We need a pocket remote for drivers whose cars already have our central locking. It's a plain key fob without a blade, with three buttons: lock, unlock and a panic button for the horn. It hangs on the owner's key bunch by a small split ring. People use it without looking, so the thumb has to find its place and tell the buttons apart. A press should take 2 to 5 N. The car listens at 315 MHz for a rolling code, and the carrier has to be within 100 kHz. It should work from 10 m away.

Keep the body within 42 x 58 x 14 mm, not counting the ring, and the whole thing under 20 g with its battery. The battery must be one that any supermarket sells, and last three years at 40 one-second presses a day. Owners change it themselves with nothing but a dime (1.35 mm thick), and nothing should drop out when they open it. It lives in pockets, bags and parked cars, so think of -30 to +60 °C, dust and splashes to IP54, and drops of 1 m onto concrete. The ring gets tugged with 50 N now and then, and a hard thumb squeezes the face with 100 N.

We'll build 500,000 a year. We're a moulding and pressing shop with our own board line. Our mould tools can have slides that come in from outside, but no lifters inside the core, so please design around that.

**Design reasoning**

**What the pocket and the battery ask for**

Three needs pull against each other: a thin body, a battery that lasts, and a case that seals but opens with a dime.

I start with the battery. I allow 10 mA while sending and 1 µA asleep. Forty seconds a day at 10 mA is 0.11 mAh, or 41 mAh a year, and sleep adds 9. At 50 mAh a year, a CR2032 of 220 mAh lasts 4.4 years. A CR2025 of about 160 mAh would save 0.7 mm of thickness but last 3.2 years, which leaves little for ageing and cold. I take the CR2032, 20 mm across and 3.2 mm thick.

**Cell behind the keys, not beside them**

The three keys cover about 29 mm of the length. With the cell beyond them, that makes 49 mm. The seal and the ring slot take 12.5 mm, so even a 58 mm body has only 45.5 mm left. The cell therefore goes behind the keys.

From the back, the stack is 1.5 mm of wall, 1.1 mm for the cell's spring, 3.2 mm of cell, 1 mm of board and 1 mm of rubber mat. That is 7.8 mm. The keys' movement and the crowned face bring the body to 12 mm. In plan it is a shield of 38 x 52 mm, narrower at the ring end.

All components and the cell stand on the back of the board. The front carries the switch contacts and a loop antenna in copper.

**Finding the keys by feel**

The thumb rests in a recess about 2 mm deep, with its floor at 9.7 mm from the back. Lock is 10.5 mm round. Unlock beside it is 11.5 x 10.5 mm. Panic is a slanted oblong of 11.5 x 6.5 mm beside the recess. All three sit 0.2 mm under the face, in dished openings, so that a flat object in a pocket meets the shell first.

**One rubber piece for keys, springs and seal**

Soldered switches would mean 1.5 million bought parts a year, and the keys would still need a seal. Instead, one silicone keypad does it all. Each key stands on a sloping web 0.35 mm thick and 0.8 mm high, which I estimate folds at about 3 N. After 0.7 mm of travel, a carbon-filled silicone pill, 4 mm across, bridges two sets of copper fingers. Air from under the keys leaves by channels in the mat and a 1 mm hole in the board.

The keypad's edge turns down as a skirt round the board and ends in a tapered rib 2 mm high. The shells squeeze the skirt by 0.6 mm between a rib in the front and a flat groove in the rear. The ring slot and the coin notch lie outside this seal. An undercut in the skirt reaches 0.35 mm under the board's edge, so the board stays in the rubber when the case is opened.

**Closing 120 mm of seal without lifters**

A separate coin-turned battery door would add a second seal and a contact path. One screw would press the seal mainly where it stands. I choose two PC-ABS shells that snap together at seven places round the rim.

The rear shell's barbs point outward, so slides can form them. Their sockets are inside the front shell, where lifters would normally be needed. I keep the sockets 0.25 mm deep, so that the rim can spring off the core. The barbs reach 0.3 mm and press on the socket floors with the rest.

Ramps of 25° ease closing. The holding faces stand at 50° to the pull, so they lock only above a friction of tan 40° = 0.84. A dime twisted in a notch 1.5 mm high forces the first barb off.

**Holding the cell**

The clip is 0.3 mm phosphor bronze. Two arms close behind the cell's widest part, and a finger presses its plus face. The finger is bent 4.5° further than it sits, so over 9.5 mm the cell lifts it by 9.5 x tan 4.5° = 0.75 mm. The tape that insulates it adds 0.06 mm. I estimate 3 N/mm, so 2.4 N. At its 6 mm wide root that gives 2.4 x 9.5 / (6 x 0.3² / 6) = 250 MPa, which spring-temper bronze bears.

Two legs through the board and a soldered foot hold the clip. In a drop, ribs in the rear shell catch the cell 0.2 mm below its face and the clip 0.4 mm behind its arms and closed end.

**Staying on 315 MHz**

A coil and capacitor alone would drift: 1% of capacitance shifts the carrier by 0.5%, or 1.6 MHz. A surface acoustic wave resonator sets the frequency instead. A bought encoder chip makes the rolling code and keys the oscillator.

**The ring and its bridge**

The ring is 13.5 mm outside, of 1.2 x 0.7 mm spring wire, and passes through a slot of 7.5 x 3.6 mm. The thumb recess and the crowned back bring the bridge down to about 7.5 mm high. A ring of this size needs 6.75 - √(5.55² - 3.75²) = 2.7 mm of slot to pass round it.

Each half of the bridge takes 25 N of a tug over 7.5 mm. Built in at its ends, that is 25 x 7.5 / 8 = 23 N mm. Counting only a rectangle of 1.7 x 2.5 mm inside the rounded section, the stress is 23 / (2.5 x 1.7² / 6), or about 20 MPa. If one half took the whole tug it would see 40 MPa, against about 50 for PC-ABS.

**Making half a million**

- **Shells:** injection moulded, with a nominal wall of 1.5 mm and drafted ribs. The seam is flat, so the tools part there.
- **Keypad:** compression moulded over the pills, parted at the top of the mat so that no flash crosses the seal rib. The undercut strips off the core.
- **Pills:** punched from cured sheet.
- **Clip:** blanked and bent in a progressive die, then tinned. Inside bends are 0.9 mm, three times the thickness. Polyimide tape, which bears the soldering heat, is then stuck on the finger's side toward the cell.
- **Board:** 1 mm FR4, about 39 x 30 mm, made in panels with rails because one board is too narrow for the conveyor.
- **Ring:** coiled, tumbled, nickel plated and baked.
- **Bought:** the cell, the electronic components and the tape.

**Order of assembly**

1. Place the components and the clip on the board and solder them together.
2. Program and test the radio, then slide in the cell.
3. Lay the keypad in the front shell.
4. Press the board into the skirt.
5. Set the rear shell on, its two pegs in the board's holes, and press until all barbs catch.
6. Try the keys and wind on the ring.

**Check against the brief**

- **Body size:** met, 38 x 52 x 12 mm.
- **Mass:** met, 16 g of the 20 allowed. The screw, hook and liners still to come have the other 4 g.
- **Keys by feel:** the recess gives the thumb its place, and panic has a clearly different shape. Lock and unlock differ by only 1 mm in length, so they are told apart mainly by position; to be tested with users.
- **Press of 2 to 5 N:** estimated at 3 N, to be tested.
- **Battery:** a common CR2032, so met. Three years take 3 x 50 = 150 of its 220 mAh. But that capacity is rated at about 0.2 mA, so what the cell yields in pulses of 10 mA is to be measured, and so is the current.
- **Opening with a dime:** the notch fits. The ring runs through both shells, so unless it is wound off first they stay linked and part only as far as it lets them. That and the effort are to be tested.
- **Nothing drops out:** missed. The skirt grips the board and the clip holds the cell, but nothing fastens the keypad to either shell, so all three can fall out together if the open half is tipped. Glue doesn't hold on silicone, so the front shell must grip the keypad by its shape. To change the cell, the owner must peel the board out of the rubber, and the grip must outlast that too; it has still to be worked out. Nothing keys the cell, and under a bare finger one put in upside down would be shorted: it would run flat, and could heat up and leak. Tape therefore insulates the clip's finger. The arms alone carry plus, to be tested, and a reversed cell gives no current.
- **Carrier within 100 kHz:** missed with a common resonator. It may be 75 kHz off when new, and at -30 °C it drifts by 0.032 x 55² = 97 ppm, or 30 kHz more. One held to 50 kHz must be bought, which leaves 20 kHz for ageing and the circuit's pull, to be tested.
- **Rolling code, 10 m:** designed for, both to be tested. The encoder must match the car's code, which I still have to ask you for.
- **-30 to +60 °C:** the materials suit it: PC-ABS keeps its shape to about 100 °C, and silicone stays soft below -40 °C. The cell's output in the cold is to be tested.
- **IP54:** to be tested. The rubber will creep and lose some squeeze.
- **1 m drops:** missed as long as the barbs alone hold the case, and my main worry. The barbs catch by only 0.25 mm, the price of having no lifters. If they come loose, the slides can be cut for longer barbs, which press harder on the socket floors but catch no deeper. If the case bursts open, a child can get at the coin cell, and swallowing one can kill. Besides the barbs, a captive screw turned by the dime must hold the ring end, and a firm hook the head. The hook needs an opening right through the front rim, which an outside slide can form; the screw's room beside the ring slot and the hook's way in past the cell have still to be worked out, and the drops then tested. The owner will have to undo the screw before using the notch.
- **50 N tug:** missed at the point of contact, and in the bridge when hot. The bridge holds by calculation at room temperature. At +60 °C PC-ABS bears only about 40 MPa, as much as one half sees under the whole tug, so the bridge must be made thicker; the brief leaves 6 mm of length for it. The ring also bears on a very small patch of the rear shell, at an estimated 100 MPa where PC-ABS bears about 50, so a hard tug may dent it. Pulled round the bridge, the ring bears on the front shell's edge too, so a pressed steel liner in each shell's slot must spread the load. With 0.3 mm of steel on the bridge and over both its edges, the ring needs 6.75 - √(5.55² - 4.05²) + 0.3 = 3.3 mm of the 3.6 mm slot, to be tried. How the liners follow the slot's rounded edges, and what holds them there, has still to be worked out. The ring's own spread needs a pull test.
- **100 N squeeze:** estimated at 26 MPa in the front rim, of the 50 or so that PC-ABS bears. That is fine briefly but too much as a lasting load; to be tested.
- **500,000 a year, no lifters:** designed for. How well the sockets strip off the core is to be tested, above all beside the stiff ring slot.

One more weak spot is the clip's finger. Its 4.5° of preload is small beside the springback of a 90° bend, so the die must be set from measured clips.

The model below still lacks the screw, the hook, the liners, the thicker bridge and the keypad's grip, and can't be released without them.

design.py (build123d, millimetres) builds the pieces and their assembly, and ends with product, the parts list, where each made piece names the folder of its shop programs. Its other words: bodies: what moves as one, the first standing still; joins: how the copies of a body hold; joints: a tree, each at 0 in the pose drawn; flexible: thin and springy; stops: copies that meet at the end of a range; order: each copy with the way it comes from, and how far; show: about six seconds of the product at work; slack: loose by nature, but captive; in_place: wound, tied or threaded where it sits; limbs: a latch, tab or flap that bends as part of its piece; yearly: how many are made in a year; spec: the ratings, loads, sizes and flows of such a product.

FILE: design.py
"""Three-button car key fob: two snapped shells, a rubber keypad, a 315 MHz board with its cell, and a split ring."""
from functools import cache
from math import acos, cos, degrees, radians, sin, tan

from build123d import *


# Body, 38 x 52. An outline lists its corners: centre x, centre y, radius, and the radius of the side that follows.
HEAD_X, HEAD_Y, HEAD_CORNER_R, HEAD_R = 9.5, 16.5, 8, 38
TAIL_X, TAIL_Y, TAIL_CORNER_R, TAIL_R = 3.5, -15.5, 10, 23
SIDE_R = 52
BODY_CORNERS = [(TAIL_X, TAIL_Y, TAIL_CORNER_R, SIDE_R), (HEAD_X, HEAD_Y, HEAD_CORNER_R, HEAD_R),
                (-HEAD_X, HEAD_Y, HEAD_CORNER_R, SIDE_R), (-TAIL_X, TAIL_Y, TAIL_CORNER_R, TAIL_R)]
THICK, SEAM_Z, WALL, EDGE_R = 12, 6, 1.5, 4
SKIN_DRAFT, RIB_DRAFT, ROOT_R = 3, 1, 0.3
SPAN, CROWN_DROP, CROWN_R = 42, 2.5, 200  # the face drops across a span wider than the body, and is an arc along it
BACK_APEX_Y, BACK_FLAT = 5, 0.3  # the back is crowned too, with a flat to lie on
RECESS_CORNERS = [(6.5, -23, 7, 56), (8.5, -1.5, 7, 66), (-2.5, -20.5, 7, 30)]
RECESS_Z, RECESS_COVE, RECESS_BLEND = 9.7, 3, 1
SLOT_Y, SLOT_L, SLOT_W, SLOT_WALL, SLOT_EDGE_R = -21.5, 7.5, 3.6, 1.2, 0.5
REVEAL_H, REVEAL_DEPTH = 0.2, 0.3
NOTCH_FROM_X, NOTCH_TO_Y, NOTCH_H = 5.5, -21, 1.5  # takes a coin 1.35 thick

# Keys: centre; direction; length and width; length, width and depth of the dish round it; radius of the top edge
KEY_X, KEY_Y, KEY_D, DISH_D, DISH_DEPTH, KEY_EDGE_R = 7.3, 14, 10.5, 13.5, 1, 1.2
KEYS = {"lock": ((-KEY_X, KEY_Y), 90, (KEY_D, KEY_D), (DISH_D, DISH_D, DISH_DEPTH), KEY_EDGE_R),
        "unlock": ((KEY_X, KEY_Y), 90, (11.5, KEY_D), (15, DISH_D, DISH_DEPTH), KEY_EDGE_R),
        "panic": ((-7.3, -3.7), 65, (11.5, 6.5), (17, 7.5, 1.5), 0.5)}
KEY_PLAY, KEY_SINK, DISH_RISE, DISH_BLEND = 0.25, 0.2, 0.1, 0.5

# Closure: a lip with seven barbs, at the tail corners, the sides and the head; their angles count from the way of closing
PLAY = 0.1
LIP_PLAY, LIP_IN, LIP_TOP, LIP_TAPER, LIP_BREAK = 0.05, 2.4, 6.6, 12, 2 * NOTCH_FROM_X
BARB_YS, BARB_W, BARB_T, BARB_LAND, BARB_TOP = (-22, -5, 13), 7, 1.2, 0.2, 7.9
BARB_REACH, BARB_NOSE_R, BARB_RAMP, BARB_CATCH = 0.3, 0.1, 25, 50
# A barb presses on the floor of its socket, which is only as deep as strips off the core
SOCKET_DEPTH, SOCKET_R, SOCKET_LEAD = 0.25, 0.3, 0.12

# The sealed bay: its outline is the seal's middle line
BAY_INSET, BAY_TAIL_X, BAY_TAIL_Y, BAY_CORNER_R, BAY_TAIL_R = 3.8, 7.2, -13, 4, 100
BAY_CORNERS = [(BAY_TAIL_X, BAY_TAIL_Y, BAY_CORNER_R, SIDE_R - BAY_INSET),
               *[(x, y, corner - BAY_INSET, side - BAY_INSET) for x, y, corner, side in BODY_CORNERS[1:3]],
               (-BAY_TAIL_X, BAY_TAIL_Y, BAY_CORNER_R, BAY_TAIL_R)]
RIB, BAY_WALL_IN, GROOVE_Z = 1, 0.9, 3
HOLD_YS, HOLD_SQUEEZE = (-12, 5), 0.25
PEG_X, PEG_Y, PEG_D, PEG_TOP, PEG_LEAD = 11, 0.5, 1.8, 6.7, 0.3
PEGS = [(-PEG_X, PEG_Y), (PEG_X, PEG_Y)]
CELL_RIB_X, CELL_RIB_L, CELL_RIB_GAP = 6, 12, 0.2
FENCE_L, FENCE_TOP, FENCE_GAP = 5, 4.6, 0.4
POCKET_SIZE, POCKET_Y, POCKET_DEPTH = (7, 3), 11, 0.4

# Board, keypad and pills
BOARD_Z, BOARD_T, BOARD_IN, MAT_T = 5.8, 1, 0.35, 1
SKIRT_T, SEAL_H, SEAL_FLANK, SEAL_SQUEEZE = 1.4, 2, 16, 0.6
WEB_H, WEB_W, TRAVEL, COLLAR_Z, COLLAR_T = 0.8, 0.5, 0.7, 8.8, 1.2
MAT_Z = BOARD_Z + BOARD_T
MAT_TOP = MAT_Z + MAT_T
PILL_D, PILL_T, PLUNGER_D = 4, 0.5, 4.5
VENT_W, VENT_H, VENT_AT, VENT_D, SOLDER_ROOM_D = 1.5, 0.45, (-6, 0), 1, 3

# Cell: IEC 60086 CR2032
CELL_D, CELL_H, CELL_Y = 20, 3.2, 10
CELL_CAN_H, CELL_CAP_D, CELL_EDGE_R = 2.8, 16.5, 0.4

# Cell clip; depths from the board, angles round the cell from the closed end
STRIP_T, BEND_R, BAND_FROM, BAND_TO = 0.3, 0.9, 1.35, 2.65
LEG_ANGLE, LEG_W, LEG_L, LEG_SLOT, SHOULDER_W, FOOT_L = 52, 1.2, 1.2, (1.7, 0.7), 3, 2.3
ARM_ANGLE, ARM_PINCH, ARM_PAST = 102, 4, 0.5
FINGER_DEPTH, FINGER_SLOPE, FINGER_ROOT_W, FINGER_TIP_W = 3.7, 3, 6, 3
FINGER_FREE = 4.5  # degrees bent further than it sits: the cell and the finger's tape lift it 0.8, against about 2.4 N
FLARE, FLARE_L = 30, 2.2  # even unloaded, the finger's tip stands higher than the cell
PLUS_Y, PLUS_BAR = -3, (1.8, 0.4)
CLIP_R = (CELL_D + STRIP_T) / 2
BACK_HALF, ARM_HALF = (CLIP_R * tan(radians(turn / 2)) for turn in (LEG_ANGLE, ARM_ANGLE - LEG_ANGLE))
FINGER_L = (FINGER_DEPTH - CELL_H) / sin(radians(FINGER_SLOPE))
LEGS = [(side * CLIP_R * sin(radians(LEG_ANGLE)), CELL_Y - CLIP_R * cos(radians(LEG_ANGLE))) for side in (-1, 1)]
# The strip's middle line, as runs of length and direction
ARM_RUNS = [(BACK_HALF, 0), (BACK_HALF + ARM_HALF, LEG_ANGLE), (ARM_HALF + ARM_PAST, ARM_ANGLE + ARM_PINCH), (FLARE_L, 90 - FLARE)]
FINGER_RUNS = [(FOOT_L, 0), (FINGER_DEPTH, -90), (FINGER_L, FINGER_SLOPE), (FLARE_L, FINGER_SLOPE - FLARE)]

RING_D, WIRE_W, WIRE_T, WIRE_EDGE_R = 13.5, 1.2, 0.7, 0.3
RING_WRAP, RING_PITCH = 700, 0.72  # a plain coil of round-edged flat wire, without a jog
RING_R, RING_RISE = (RING_D - WIRE_W) / 2, RING_PITCH * RING_WRAP / 360
RING_PIVOT, RING_SWING, RING_ROLL, RING_RANGE = (2.1, -20.7, RING_D / 2), 19, -40, 108
RING_WAY = Vector(-1, 0, 0).rotate(Axis.Z, RING_SWING)  # a pulled ring lies in line with the pull


def outline(corners):
    """Round corners, joined by tangent arcs."""
    with BuildSketch() as sketch:
        with BuildLine():
            sides = []
            for (*start, start_r, side_r), (*end, end_r, _) in zip(corners, corners[1:] + corners[:1]):
                chord, near, far = Vector(end) - Vector(start), side_r - start_r, side_r - end_r
                turn = degrees(acos((chord.length ** 2 + near ** 2 - far ** 2) / (2 * chord.length * near)))
                hub = Vector(start) + chord.normalized().rotate(Axis.Z, turn) * near
                sides.append(RadiusArc(*[hub + (Vector(centre) - hub).normalized() * side_r for centre in (start, end)], -side_r))
            for before, after in zip(sides, sides[1:] + sides[:1]):
                TangentArc(before @ 1, after @ 0, tangent=before % 1)
        make_face()
    return sketch.sketch


def oblong(size, centre=(0, 0), direction=0):
    with BuildSketch() as sketch, Locations(centre):
        SlotOverall(*size, rotation=direction)
    return sketch.sketch


BODY, BAY, RECESS = outline(BODY_CORNERS), outline(BAY_CORNERS), outline(RECESS_CORNERS)
SLOT = oblong((SLOT_L, SLOT_W), (0, SLOT_Y))
KEY_OUTLINES = {name: oblong(size, centre, direction) for name, (centre, direction, size, *_) in KEYS.items()}


def drafted(sketch, growth, z0, z1, angle=0):
    """An outline, grown all round and extruded from z0 to z1; it narrows by the angle on its way."""
    with BuildPart() as solid:
        with BuildSketch(Plane.XY.offset(z0)):
            add(sketch)
            if growth:
                offset(amount=growth)
        extrude(amount=z1 - z0, dir=(0, 0, 1))
        if angle:
            draft(faces().filter_by(Axis.Z, reverse=True), Plane((0, 0, z0), z_dir=(0, 0, z1 - z0)), angle)
    return solid.part


@cache
def crown(height, apex_y=0):
    """All that lies under a face which is curved both ways."""
    axis, half, edge_z = Axis((0, apex_y, height - CROWN_R), (1, 0, 0)), SPAN / 2, height - CROWN_DROP
    with BuildPart() as solid:
        with BuildSketch(Plane.XZ.offset(-apex_y), mode=Mode.PRIVATE) as section:
            with BuildLine():
                Spline((-half, edge_z), (0, height), (half, edge_z))
                Polyline((-half, edge_z), (-half, 0), (half, 0), (half, edge_z))
            make_face()
        revolve(section.sketch.rotate(axis, -10).faces(), axis, 20)
    return solid.part


def dome(height, inset=0, apex_y=0):
    """Half the body, rising from the seam; with an inset, the room inside it."""
    with BuildPart() as solid:
        add(drafted(BODY, -inset, SEAM_Z, height + 1, SKIN_DRAFT))
        add(crown(height - inset, apex_y), mode=Mode.INTERSECT)
        fillet(faces().sort_by(Axis.Z)[-1].edges(), EDGE_R - inset)
    return solid.part


def back_dome(inset=0):
    with BuildPart() as solid:
        add(dome(2 * SEAM_Z + BACK_FLAT, inset, BACK_APEX_Y).rotate(Axis((0, 0, SEAM_Z), (0, 1, 0)), 180))
        split(bisect_by=Plane.XY.offset(inset))
    return solid.part


def thumb_recess(growth=0):
    with BuildPart() as solid:
        add(drafted(RECESS, growth, RECESS_Z - growth, 2 * THICK))
        fillet(faces().sort_by(Axis.Z)[0].edges(), RECESS_COVE + growth)
    return solid.part


def rib(length, centre, direction, crest_z, root_z=0):
    """A straight rib"""
    return drafted(oblong((length, RIB), centre, direction), 0, crest_z, root_z, -RIB_DRAFT)


def bay_wall(inset, crest_z, root_z, width=RIB):
    """A wall all round the bay"""
    with BuildPart() as wall:
        add(drafted(BAY, -inset, crest_z, root_z, -RIB_DRAFT))
        add(drafted(BAY, -inset - width, crest_z, root_z, RIB_DRAFT), mode=Mode.SUBTRACT)
    return wall.part


def slot_boss(to_z):
    """The wall round the ring slot, joined to the end wall"""
    with BuildSketch() as boss, Locations((0, SLOT_Y + SLOT_W / 2 + SLOT_WALL)):
        RectangleRounded(SLOT_L + 2 * SLOT_WALL, SLOT_L + SLOT_W, SLOT_W / 2 + SLOT_WALL, align=(Align.CENTER, Align.MAX))
    return drafted(boss.sketch, 0, SEAM_Z, to_z, -RIB_DRAFT)


def barbs(root, reach, radius, play=0):
    """The barbs, or with play their sockets; root and reach are measured outward from the front rim's inner face"""
    nose_z, top, back = LIP_TOP + reach / tan(radians(BARB_CATCH)), BARB_TOP + play, -BARB_T - 3 * play
    ramp_z, path = nose_z + BARB_LAND + 3 * play, BODY.wire()
    with BuildPart() as solid:
        # From the seam upward: neck, holding face, round nose and ramp
        with BuildSketch(Plane(path @ 0, x_dir=(path % 0).cross(Vector(0, 0, 1)), z_dir=-(path % 0))), Locations((-WALL, 0)):
            Polygon((root, SEAM_Z), (0, LIP_TOP), (reach, nose_z), (reach, ramp_z), (reach - (top - ramp_z) * tan(radians(BARB_RAMP)), top),
                    (back, top), (back - PLAY, GROOVE_Z), (WALL - LIP_IN, GROOVE_Z), align=None)
            fillet(vertices().group_by(Axis.X)[-1], radius)
        sweep(path=path)
        with BuildSketch():
            with Locations(*[(0, y) for y in BARB_YS]):
                Rectangle(SPAN, BARB_W + 4 * play)
            Rectangle(BARB_W + 4 * play, SPAN, align=(Align.CENTER, Align.MIN))
            Rectangle(LIP_BREAK - 4 * play, SPAN, align=(Align.CENTER, Align.MAX), mode=Mode.SUBTRACT)
        extrude(amount=THICK, mode=Mode.INTERSECT)
    return solid.part


def coin_notch():
    """At the right corner of the ring end the rim is cut down as far in as the lip."""
    with BuildPart() as solid:
        with BuildSketch(Plane.XY.offset(SEAM_Z)), Locations((NOTCH_FROM_X, NOTCH_TO_Y)):
            Rectangle(SPAN, SPAN, align=(Align.MIN, Align.MAX))
        extrude(amount=-NOTCH_H)
        add(drafted(BODY, -WALL, 0, THICK), mode=Mode.SUBTRACT)
    return solid.part


def make_front_shell():
    with BuildPart() as room:
        add(dome(THICK, WALL))
        # The rib that presses the keypad's skirt into its groove
        add(bay_wall(-RIB / 2, MAT_TOP, THICK), mode=Mode.SUBTRACT)
        fillet(edges(Select.NEW), ROOT_R)
        # Six spurs of it press into the mat, and so clamp the board on the bay's wall
        with BuildPart(mode=Mode.SUBTRACT):
            add([rib(SPAN, (0, y), 0, MAT_TOP - HOLD_SQUEEZE, THICK) for y in HOLD_YS])
            add(rib(2 * SPAN, (0, 0), 90, MAT_TOP - HOLD_SQUEEZE, THICK))
            add(bay_wall(BOARD_IN, MAT_Z, THICK, BAY_WALL_IN + RIB - BOARD_IN), mode=Mode.INTERSECT)
        add([thumb_recess(WALL), slot_boss(THICK)], mode=Mode.SUBTRACT)
        # Collars that guide the keys
        add([drafted(key, KEY_PLAY + COLLAR_T, COLLAR_Z, THICK, -RIB_DRAFT) for key in KEY_OUTLINES.values()], mode=Mode.SUBTRACT)
    with BuildPart() as shell:
        add(dome(THICK))
        add(thumb_recess(), mode=Mode.SUBTRACT)
        fillet(edges(Select.NEW), RECESS_BLEND)
        # Ring slot
        add(drafted(SLOT, 0, SEAM_Z, THICK, -SKIN_DRAFT), mode=Mode.SUBTRACT)
        fillet(edges(Select.NEW).filter_by_position(Axis.Z, MAT_TOP, THICK), SLOT_EDGE_R)
        # Key openings, each in a dish that lies square to the face
        for name, (centre, direction, size, (*dish, depth), _) in KEYS.items():
            point, normal = crown(THICK).find_intersection_points(Axis((*centre, 2 * THICK), (0, 0, -1)))[0]
            tangent = Plane(point, x_dir=Vector(0, 1, 0).cross(normal), z_dir=normal)
            for height, across in ((-depth, size), (DISH_RISE, dish)):
                with BuildSketch(tangent.offset(height)):
                    SlotOverall(*across, rotation=direction)
            loft(mode=Mode.SUBTRACT)
            fillet(edges(Select.NEW), DISH_BLEND)
            add(drafted(KEY_OUTLINES[name], KEY_PLAY, MAT_TOP, THICK, -RIB_DRAFT), mode=Mode.SUBTRACT)
        add(room.part, mode=Mode.SUBTRACT)
        # Sockets for the barbs, each with a lead-in
        add(barbs(SOCKET_LEAD, SOCKET_DEPTH, SOCKET_R, PLAY), mode=Mode.SUBTRACT)
    return shell.part


def make_rear_shell():
    with BuildPart() as room:
        add(back_dome(WALL))
        add(drafted(BODY, -LIP_IN, SEAM_Z, 0, RIB_DRAFT), mode=Mode.INTERSECT)
        # The wall that carries the board, and outside it the flat floor of the seal's groove
        add(bay_wall(BAY_WALL_IN, BOARD_Z, 0), mode=Mode.SUBTRACT)
        fillet(edges(Select.NEW), ROOT_R)
        add(drafted(BODY, 0, 0, GROOVE_Z) - drafted(BAY, -BAY_WALL_IN, 0, GROOVE_Z), mode=Mode.SUBTRACT)
        # Ribs under the cell catch it in a drop
        for x in (-CELL_RIB_X, CELL_RIB_X):
            add(rib(CELL_RIB_L, (x, CELL_Y), 90, BOARD_Z - CELL_H - CELL_RIB_GAP), mode=Mode.SUBTRACT)
        with BuildPart(mode=Mode.SUBTRACT):
            # Ribs from the wall brace the pegs, and back the board under the panic key
            for x, y in (*PEGS, KEYS["panic"][0]):
                add(rib(2 * abs(x), (2 * x, y), 0, BOARD_Z))
            # Ribs behind the clip's arms and closed end take the cell's blow in a drop on edge
            fence = Vector(0, -CELL_D / 2 - STRIP_T - FENCE_GAP - FENCE_L / 2)
            for turn in (-ARM_ANGLE, 0, ARM_ANGLE):
                add(rib(FENCE_L, fence.rotate(Axis.Z, turn) + (0, CELL_Y), 90 + turn, FENCE_TOP))
            add(drafted(BAY, -BAY_WALL_IN - RIB / 2, BOARD_Z, 0), mode=Mode.INTERSECT)
        add(slot_boss(0), mode=Mode.SUBTRACT)
        # Room for the tip of the clip's finger
        add(drafted(oblong(POCKET_SIZE, (0, POCKET_Y)), 0, WALL - POCKET_DEPTH, WALL + POCKET_DEPTH, -45))
    with BuildPart() as shell:
        add(back_dome())
        # Ring slot
        add(drafted(SLOT, 0, SEAM_Z, 0, -SKIN_DRAFT), mode=Mode.SUBTRACT)
        fillet(edges(Select.NEW).filter_by_position(Axis.Z, 0, SEAM_Z / 2), 2 * SLOT_EDGE_R)
        add(room.part, mode=Mode.SUBTRACT)
        # The seam's fine groove, which widens into the coin notch
        with BuildPart(mode=Mode.SUBTRACT):
            add(drafted(BODY, WALL, SEAM_Z - REVEAL_H, SEAM_Z))
            add(drafted(BODY, -REVEAL_DEPTH, 0, THICK), mode=Mode.SUBTRACT)
        add(coin_notch(), mode=Mode.SUBTRACT)
        # Locating lip, broken at the ring slot
        with BuildPart():
            add(drafted(BODY, -WALL - LIP_PLAY, SEAM_Z, LIP_TOP, LIP_TAPER))
            add(drafted(BODY, -LIP_IN, SEAM_Z, LIP_TOP), mode=Mode.SUBTRACT)
            with Locations((0, SLOT_Y)):
                Box(LIP_BREAK, 2 * SLOT_W, 2 * THICK, mode=Mode.SUBTRACT)
        # Both shells' walls spring to let a barb pass
        add(barbs(-LIP_PLAY, BARB_REACH, BARB_NOSE_R))
        # Two pegs locate the board
        for place in PEGS:
            peg, neck_z = oblong((PEG_D, PEG_D), place), PEG_TOP - PEG_LEAD
            add([drafted(peg, 0, neck_z, WALL, -RIB_DRAFT), drafted(peg, 0, neck_z, PEG_TOP, 45)])
    return shell.part


def make_contact_pill():
    with BuildPart() as pill:
        with BuildSketch():
            Circle(PILL_D / 2)
        extrude(amount=PILL_T)
    return pill.part


def make_keypad():
    """Its origin lies in the underside of the mat."""
    key_z, seal_z = MAT_T + WEB_H, GROOVE_Z - SEAL_SQUEEZE + SEAL_H - MAT_Z
    with BuildPart() as keypad:
        # The mat and its skirt end in the seal rib, drawn unsqueezed: the shells press it with about 35 N
        add([drafted(BAY, SKIRT_T / 2, seal_z, MAT_T), drafted(BAY, SKIRT_T / 2, seal_z, seal_z - SEAL_H, SEAL_FLANK)])
        add([drafted(BAY, -SKIRT_T / 2, seal_z, 0), drafted(BAY, -SKIRT_T / 2, seal_z, seal_z - SEAL_H, -SEAL_FLANK)], mode=Mode.SUBTRACT)
        # An undercut in the skirt grips the board's edge
        add(drafted(BAY, -BOARD_IN, 0, -BOARD_T - PLAY), mode=Mode.SUBTRACT)
        # Air channels from key to key, and room for the clip's solder joints
        with BuildSketch():
            with Locations((-KEY_X, KEY_Y)):
                Rectangle(2 * KEY_X, VENT_W, align=(Align.MIN, Align.CENTER))
                Rectangle(VENT_W, KEY_Y, align=(Align.CENTER, Align.MAX))
            with Locations(*LEGS):
                Circle(SOLDER_ROOM_D / 2)
        extrude(amount=VENT_H, mode=Mode.SUBTRACT)
        for name, (centre, *_, edge_r) in KEYS.items():
            key = KEY_OUTLINES[name]
            # The key's top follows the face
            with BuildPart():
                add(drafted(key, 0, key_z, THICK))
                add(crown(THICK - KEY_SINK - MAT_Z), mode=Mode.INTERSECT)
                fillet(faces().sort_by(Axis.Z)[-1].edges(), edge_r)
            # Its spring is a web 0.35 thick at 45 degrees, which folds at about 3 N; a plunger carries the pill
            add(drafted(key, WEB_H, MAT_T, key_z, 45))
            add([drafted(key, WEB_H - WEB_W, 0, MAT_T), drafted(key, WEB_H - WEB_W, MAT_T, key_z, 45)], mode=Mode.SUBTRACT)
            with BuildSketch(Plane.XY.offset(key_z)), Locations(centre):
                Circle(PLUNGER_D / 2)
            extrude(amount=TRAVEL + PILL_T - key_z)
    return keypad.part


def make_circuit_board():
    with BuildPart() as board:
        with BuildSketch():
            add(BAY)
            offset(amount=-BOARD_IN)
            for leg, turn in zip(LEGS, (-LEG_ANGLE, LEG_ANGLE)):
                add(oblong(LEG_SLOT, leg, turn), mode=Mode.SUBTRACT)
            with Locations(*PEGS):
                Circle(PEG_D / 2 + PLAY, mode=Mode.SUBTRACT)
            with Locations(VENT_AT):  # lets the air under the keys into the bay
                Circle(VENT_D / 2, mode=Mode.SUBTRACT)
        extrude(amount=BOARD_T)
    return board.part


def walk(start, runs):
    """The corners of a line of straight runs."""
    points = [Vector(start)]
    for length, direction in runs:
        points.append(points[-1] + Vector(length, 0).rotate(Axis.Z, direction))
    return points

def make_cell_clip():
    """Its origin is the middle of the cell's minus face."""
    arm, radius = walk((0, -CLIP_R), ARM_RUNS)[1:], BEND_R + STRIP_T / 2
    root_y, tip_y = radius - CLIP_R, FINGER_L - CLIP_R
    with BuildPart() as clip:
        # The heel stands on a soldered foot and carries the tapered finger
        with BuildSketch(Plane.YZ):
            with BuildLine():
                FilletPolyline(*walk((-CLIP_R - FOOT_L, -STRIP_T / 2), FINGER_RUNS), radius=radius)
            trace(line_width=STRIP_T)
        extrude(amount=FINGER_ROOT_W / 2, both=True)
        with BuildSketch():
            Polygon((FINGER_ROOT_W / 2, root_y), (FINGER_ROOT_W / 2, CLIP_R), (FINGER_TIP_W / 2, CLIP_R), (FINGER_TIP_W / 2, tip_y), align=None)
            mirror(about=Plane.YZ)
            # A plus tells which face of the cell goes under the finger; it is pierced, not coined
            add([oblong(PLUS_BAR, (0, PLUS_Y), direction) for direction in (0, 90)])
        extrude(amount=-2 * FINGER_DEPTH, mode=Mode.SUBTRACT)
        # Closed end and side arms, which are drawn unloaded, 0.3 into the cell
        with BuildSketch(Plane.XY.offset(-BAND_TO)):
            with BuildLine():
                FilletPolyline(*[(-point.X, point.Y) for point in arm[::-1]], *arm, radius=radius)
            trace(line_width=STRIP_T)
        extrude(amount=BAND_TO - BAND_FROM)
        # Solder legs; their shoulders and the foot seat the clip on the board
        for width, reach in ((SHOULDER_W, 0), (LEG_W, LEG_L)):
            with BuildSketch(Plane.XY.offset(-BAND_FROM)), PolarLocations(CLIP_R, 2, -90 - LEG_ANGLE, 2 * LEG_ANGLE, endpoint=True):
                Rectangle(STRIP_T, width)
            extrude(amount=BAND_FROM + reach)
    return clip.part


def make_coin_cell():
    with BuildPart() as cell:
        with BuildSketch(Plane.XY.offset(-CELL_H)):  # plus can
            Circle(CELL_D / 2)
        extrude(amount=CELL_CAN_H)
        fillet(edges().filter_by(GeomType.CIRCLE), CELL_EDGE_R)
        with BuildSketch():  # minus cap
            Circle(CELL_CAP_D / 2)
        extrude(amount=CELL_CAN_H - CELL_H)
    return cell.part


def make_split_ring():
    with BuildPart() as ring:
        with BuildLine():
            coil = Helix(RING_PITCH, RING_RISE, RING_R, center=(0, 0, -RING_RISE / 2))
        with BuildSketch(Plane(coil @ 0, x_dir=(1, 0, 0), z_dir=coil % 0)):
            RectangleRounded(WIRE_W, WIRE_T, WIRE_EDGE_R)
        sweep(is_frenet=True)
    return ring.part


KEY_LEVER = 30
KEY_SWING = round(degrees(TRAVEL / KEY_LEVER), 2)
PILLS = {name: f"Contact pill-{number}" for number, name in enumerate(KEYS, 1)}


def key_limb(name):
    (x, y), box = KEYS[name][0], drafted(KEY_OUTLINES[name], PLAY, -PLAY, THICK).bounding_box()
    return {"name": name, "of": "Keypad-1", "box": [list(box.min), list(box.max)], "at": [x, y + KEY_LEVER, MAT_TOP],
            "axis": [1, 0, 0], "range": [0, KEY_SWING], "with": [PILLS[name]]}


if __name__ == "__main__":
    contact_pill = make_contact_pill()
    ring_place = Location(RING_PIVOT, (0, 0, RING_SWING)) * Location((-RING_R, 0, 0), (90, 0, RING_ROLL))
    assembly = Compound(children=[
        Location() * make_rear_shell(),  # Rear shell-1
        Location() * make_front_shell(),  # Front shell-1
        Location((0, 0, MAT_Z)) * make_keypad(),  # Keypad-1
        *[Location((*centre, MAT_Z + TRAVEL)) * contact_pill for centre, *_ in KEYS.values()],  # Contact pill
        Location((0, 0, BOARD_Z)) * make_circuit_board(),  # Circuit board-1
        Location((0, CELL_Y, BOARD_Z)) * make_cell_clip(),  # Cell clip-1
        Location((0, CELL_Y, BOARD_Z)) * make_coin_cell(),  # Coin cell-1
        ring_place * make_split_ring(),  # Split ring-1
    ])

product = {
    "name": "Three-button car key fob",
    "yearly": 500000,
    "pieces": {
        "Rear shell": {"folder": "rear_shell", "material": "PC-ABS", "finish": "black plastic"},
        "Front shell": {"folder": "front_shell", "material": "PC-ABS", "finish": "black plastic"},
        "Keypad": {"folder": "keypad", "material": "silicone", "finish": "#aaa49c rubber"},
        "Contact pill": {"folder": "contact_pill", "material": "silicone", "finish": "black rubber"},
        "Circuit board": {"folder": "circuit_board", "material": "FR4", "finish": "green plastic"},
        # Polyimide tape, 0.06 thick and not drawn, insulates the clip's finger from the cell
        "Cell clip": {"folder": "cell_clip", "material": "phosphor bronze", "finish": "tin", "flexible": True},
        "Coin cell": {"bought": "lithium coin cell CR2032 3 V 220 mAh", "material": "stainless steel", "finish": "stainless steel", "grams": 3},
        "Split ring": {"folder": "split_ring", "material": "spring steel", "finish": "nickel"},
    },
    "bodies": {"fob": ["Rear shell-1"], "ring": ["Split ring-1"]},
    "joins": [
        ["Rear shell-1", "Front shell-1", "snap"],  # they squeeze the keypad's skirt, and clamp the board under its mat

        ["Circuit board-1", "Keypad-1", "snap"],
        *[[pill, "Keypad-1", "overmould"] for pill in PILLS.values()],
        ["Cell clip-1", "Circuit board-1", "solder"],
        ["Cell clip-1", "Coin cell-1", "clamp"],
    ],
    "joints": [{"name": "ring", "type": "hinge", "on": "fob", "moves": "ring", "at": RING_PIVOT, "axis": [0, 0, 1],
                "range": [0, RING_RANGE], "slack": True}],
    "limbs": [key_limb(name) for name in KEYS],
    "stops": [{"joint": name, "at": KEY_SWING, "between": [pill, "Circuit board-1"]} for name, pill in PILLS.items()],
    "order": [
        {"group": "keys", "steps": [
            {"put": ["Keypad-1"]},
            {"put": list(PILLS.values()), "from": [0, 0, -1], "travel": 5}]},
        {"group": "radio", "steps": [
            {"put": ["Circuit board-1"]},
            {"put": ["Cell clip-1"], "from": [0, 0, -1], "travel": 5},
            {"put": ["Coin cell-1"], "from": [0, 1, 0], "travel": 25}]},
        {"put": ["Front shell-1"]},
        {"put": ["@keys"], "from": [0, 0, -1], "travel": THICK},
        {"put": ["@radio"], "from": [0, 0, -1], "travel": THICK},
        {"put": ["Rear shell-1"], "from": [0, 0, -1], "travel": THICK},
        {"put": ["Split ring-1"], "in_place": "threaded"},
    ],
    "show": [*[{"move": {name: swing}, "seconds": 0.45} for name in KEYS for swing in (KEY_SWING, KEY_SWING, 0)],
             {"move": {"ring": RING_RANGE}, "seconds": 1}, {"move": {"ring": 0}, "seconds": 1}],
    "spec": {"size": [38, 52, RING_D], "grams": 16, "volts": 3, "ip": 54,
             # A tug at the ring, the same tug on the bridge that it hangs from, and a hard squeeze of the thumb
             "loads": [{"on": "Split ring-1", "newtons": 50, "way": RING_WAY, "at": Vector(RING_PIVOT) + RING_WAY * 2 * RING_R},
                       {"on": "Front shell-1", "newtons": 50, "way": [0, -1, 0], "at": [0, SLOT_Y - SLOT_W / 2, MAT_Z]},
                       {"on": "Front shell-1", "newtons": 100, "way": [0, 0, -1], "at": [*RECESS_CORNERS[1][:2], RECESS_Z]}]},
}
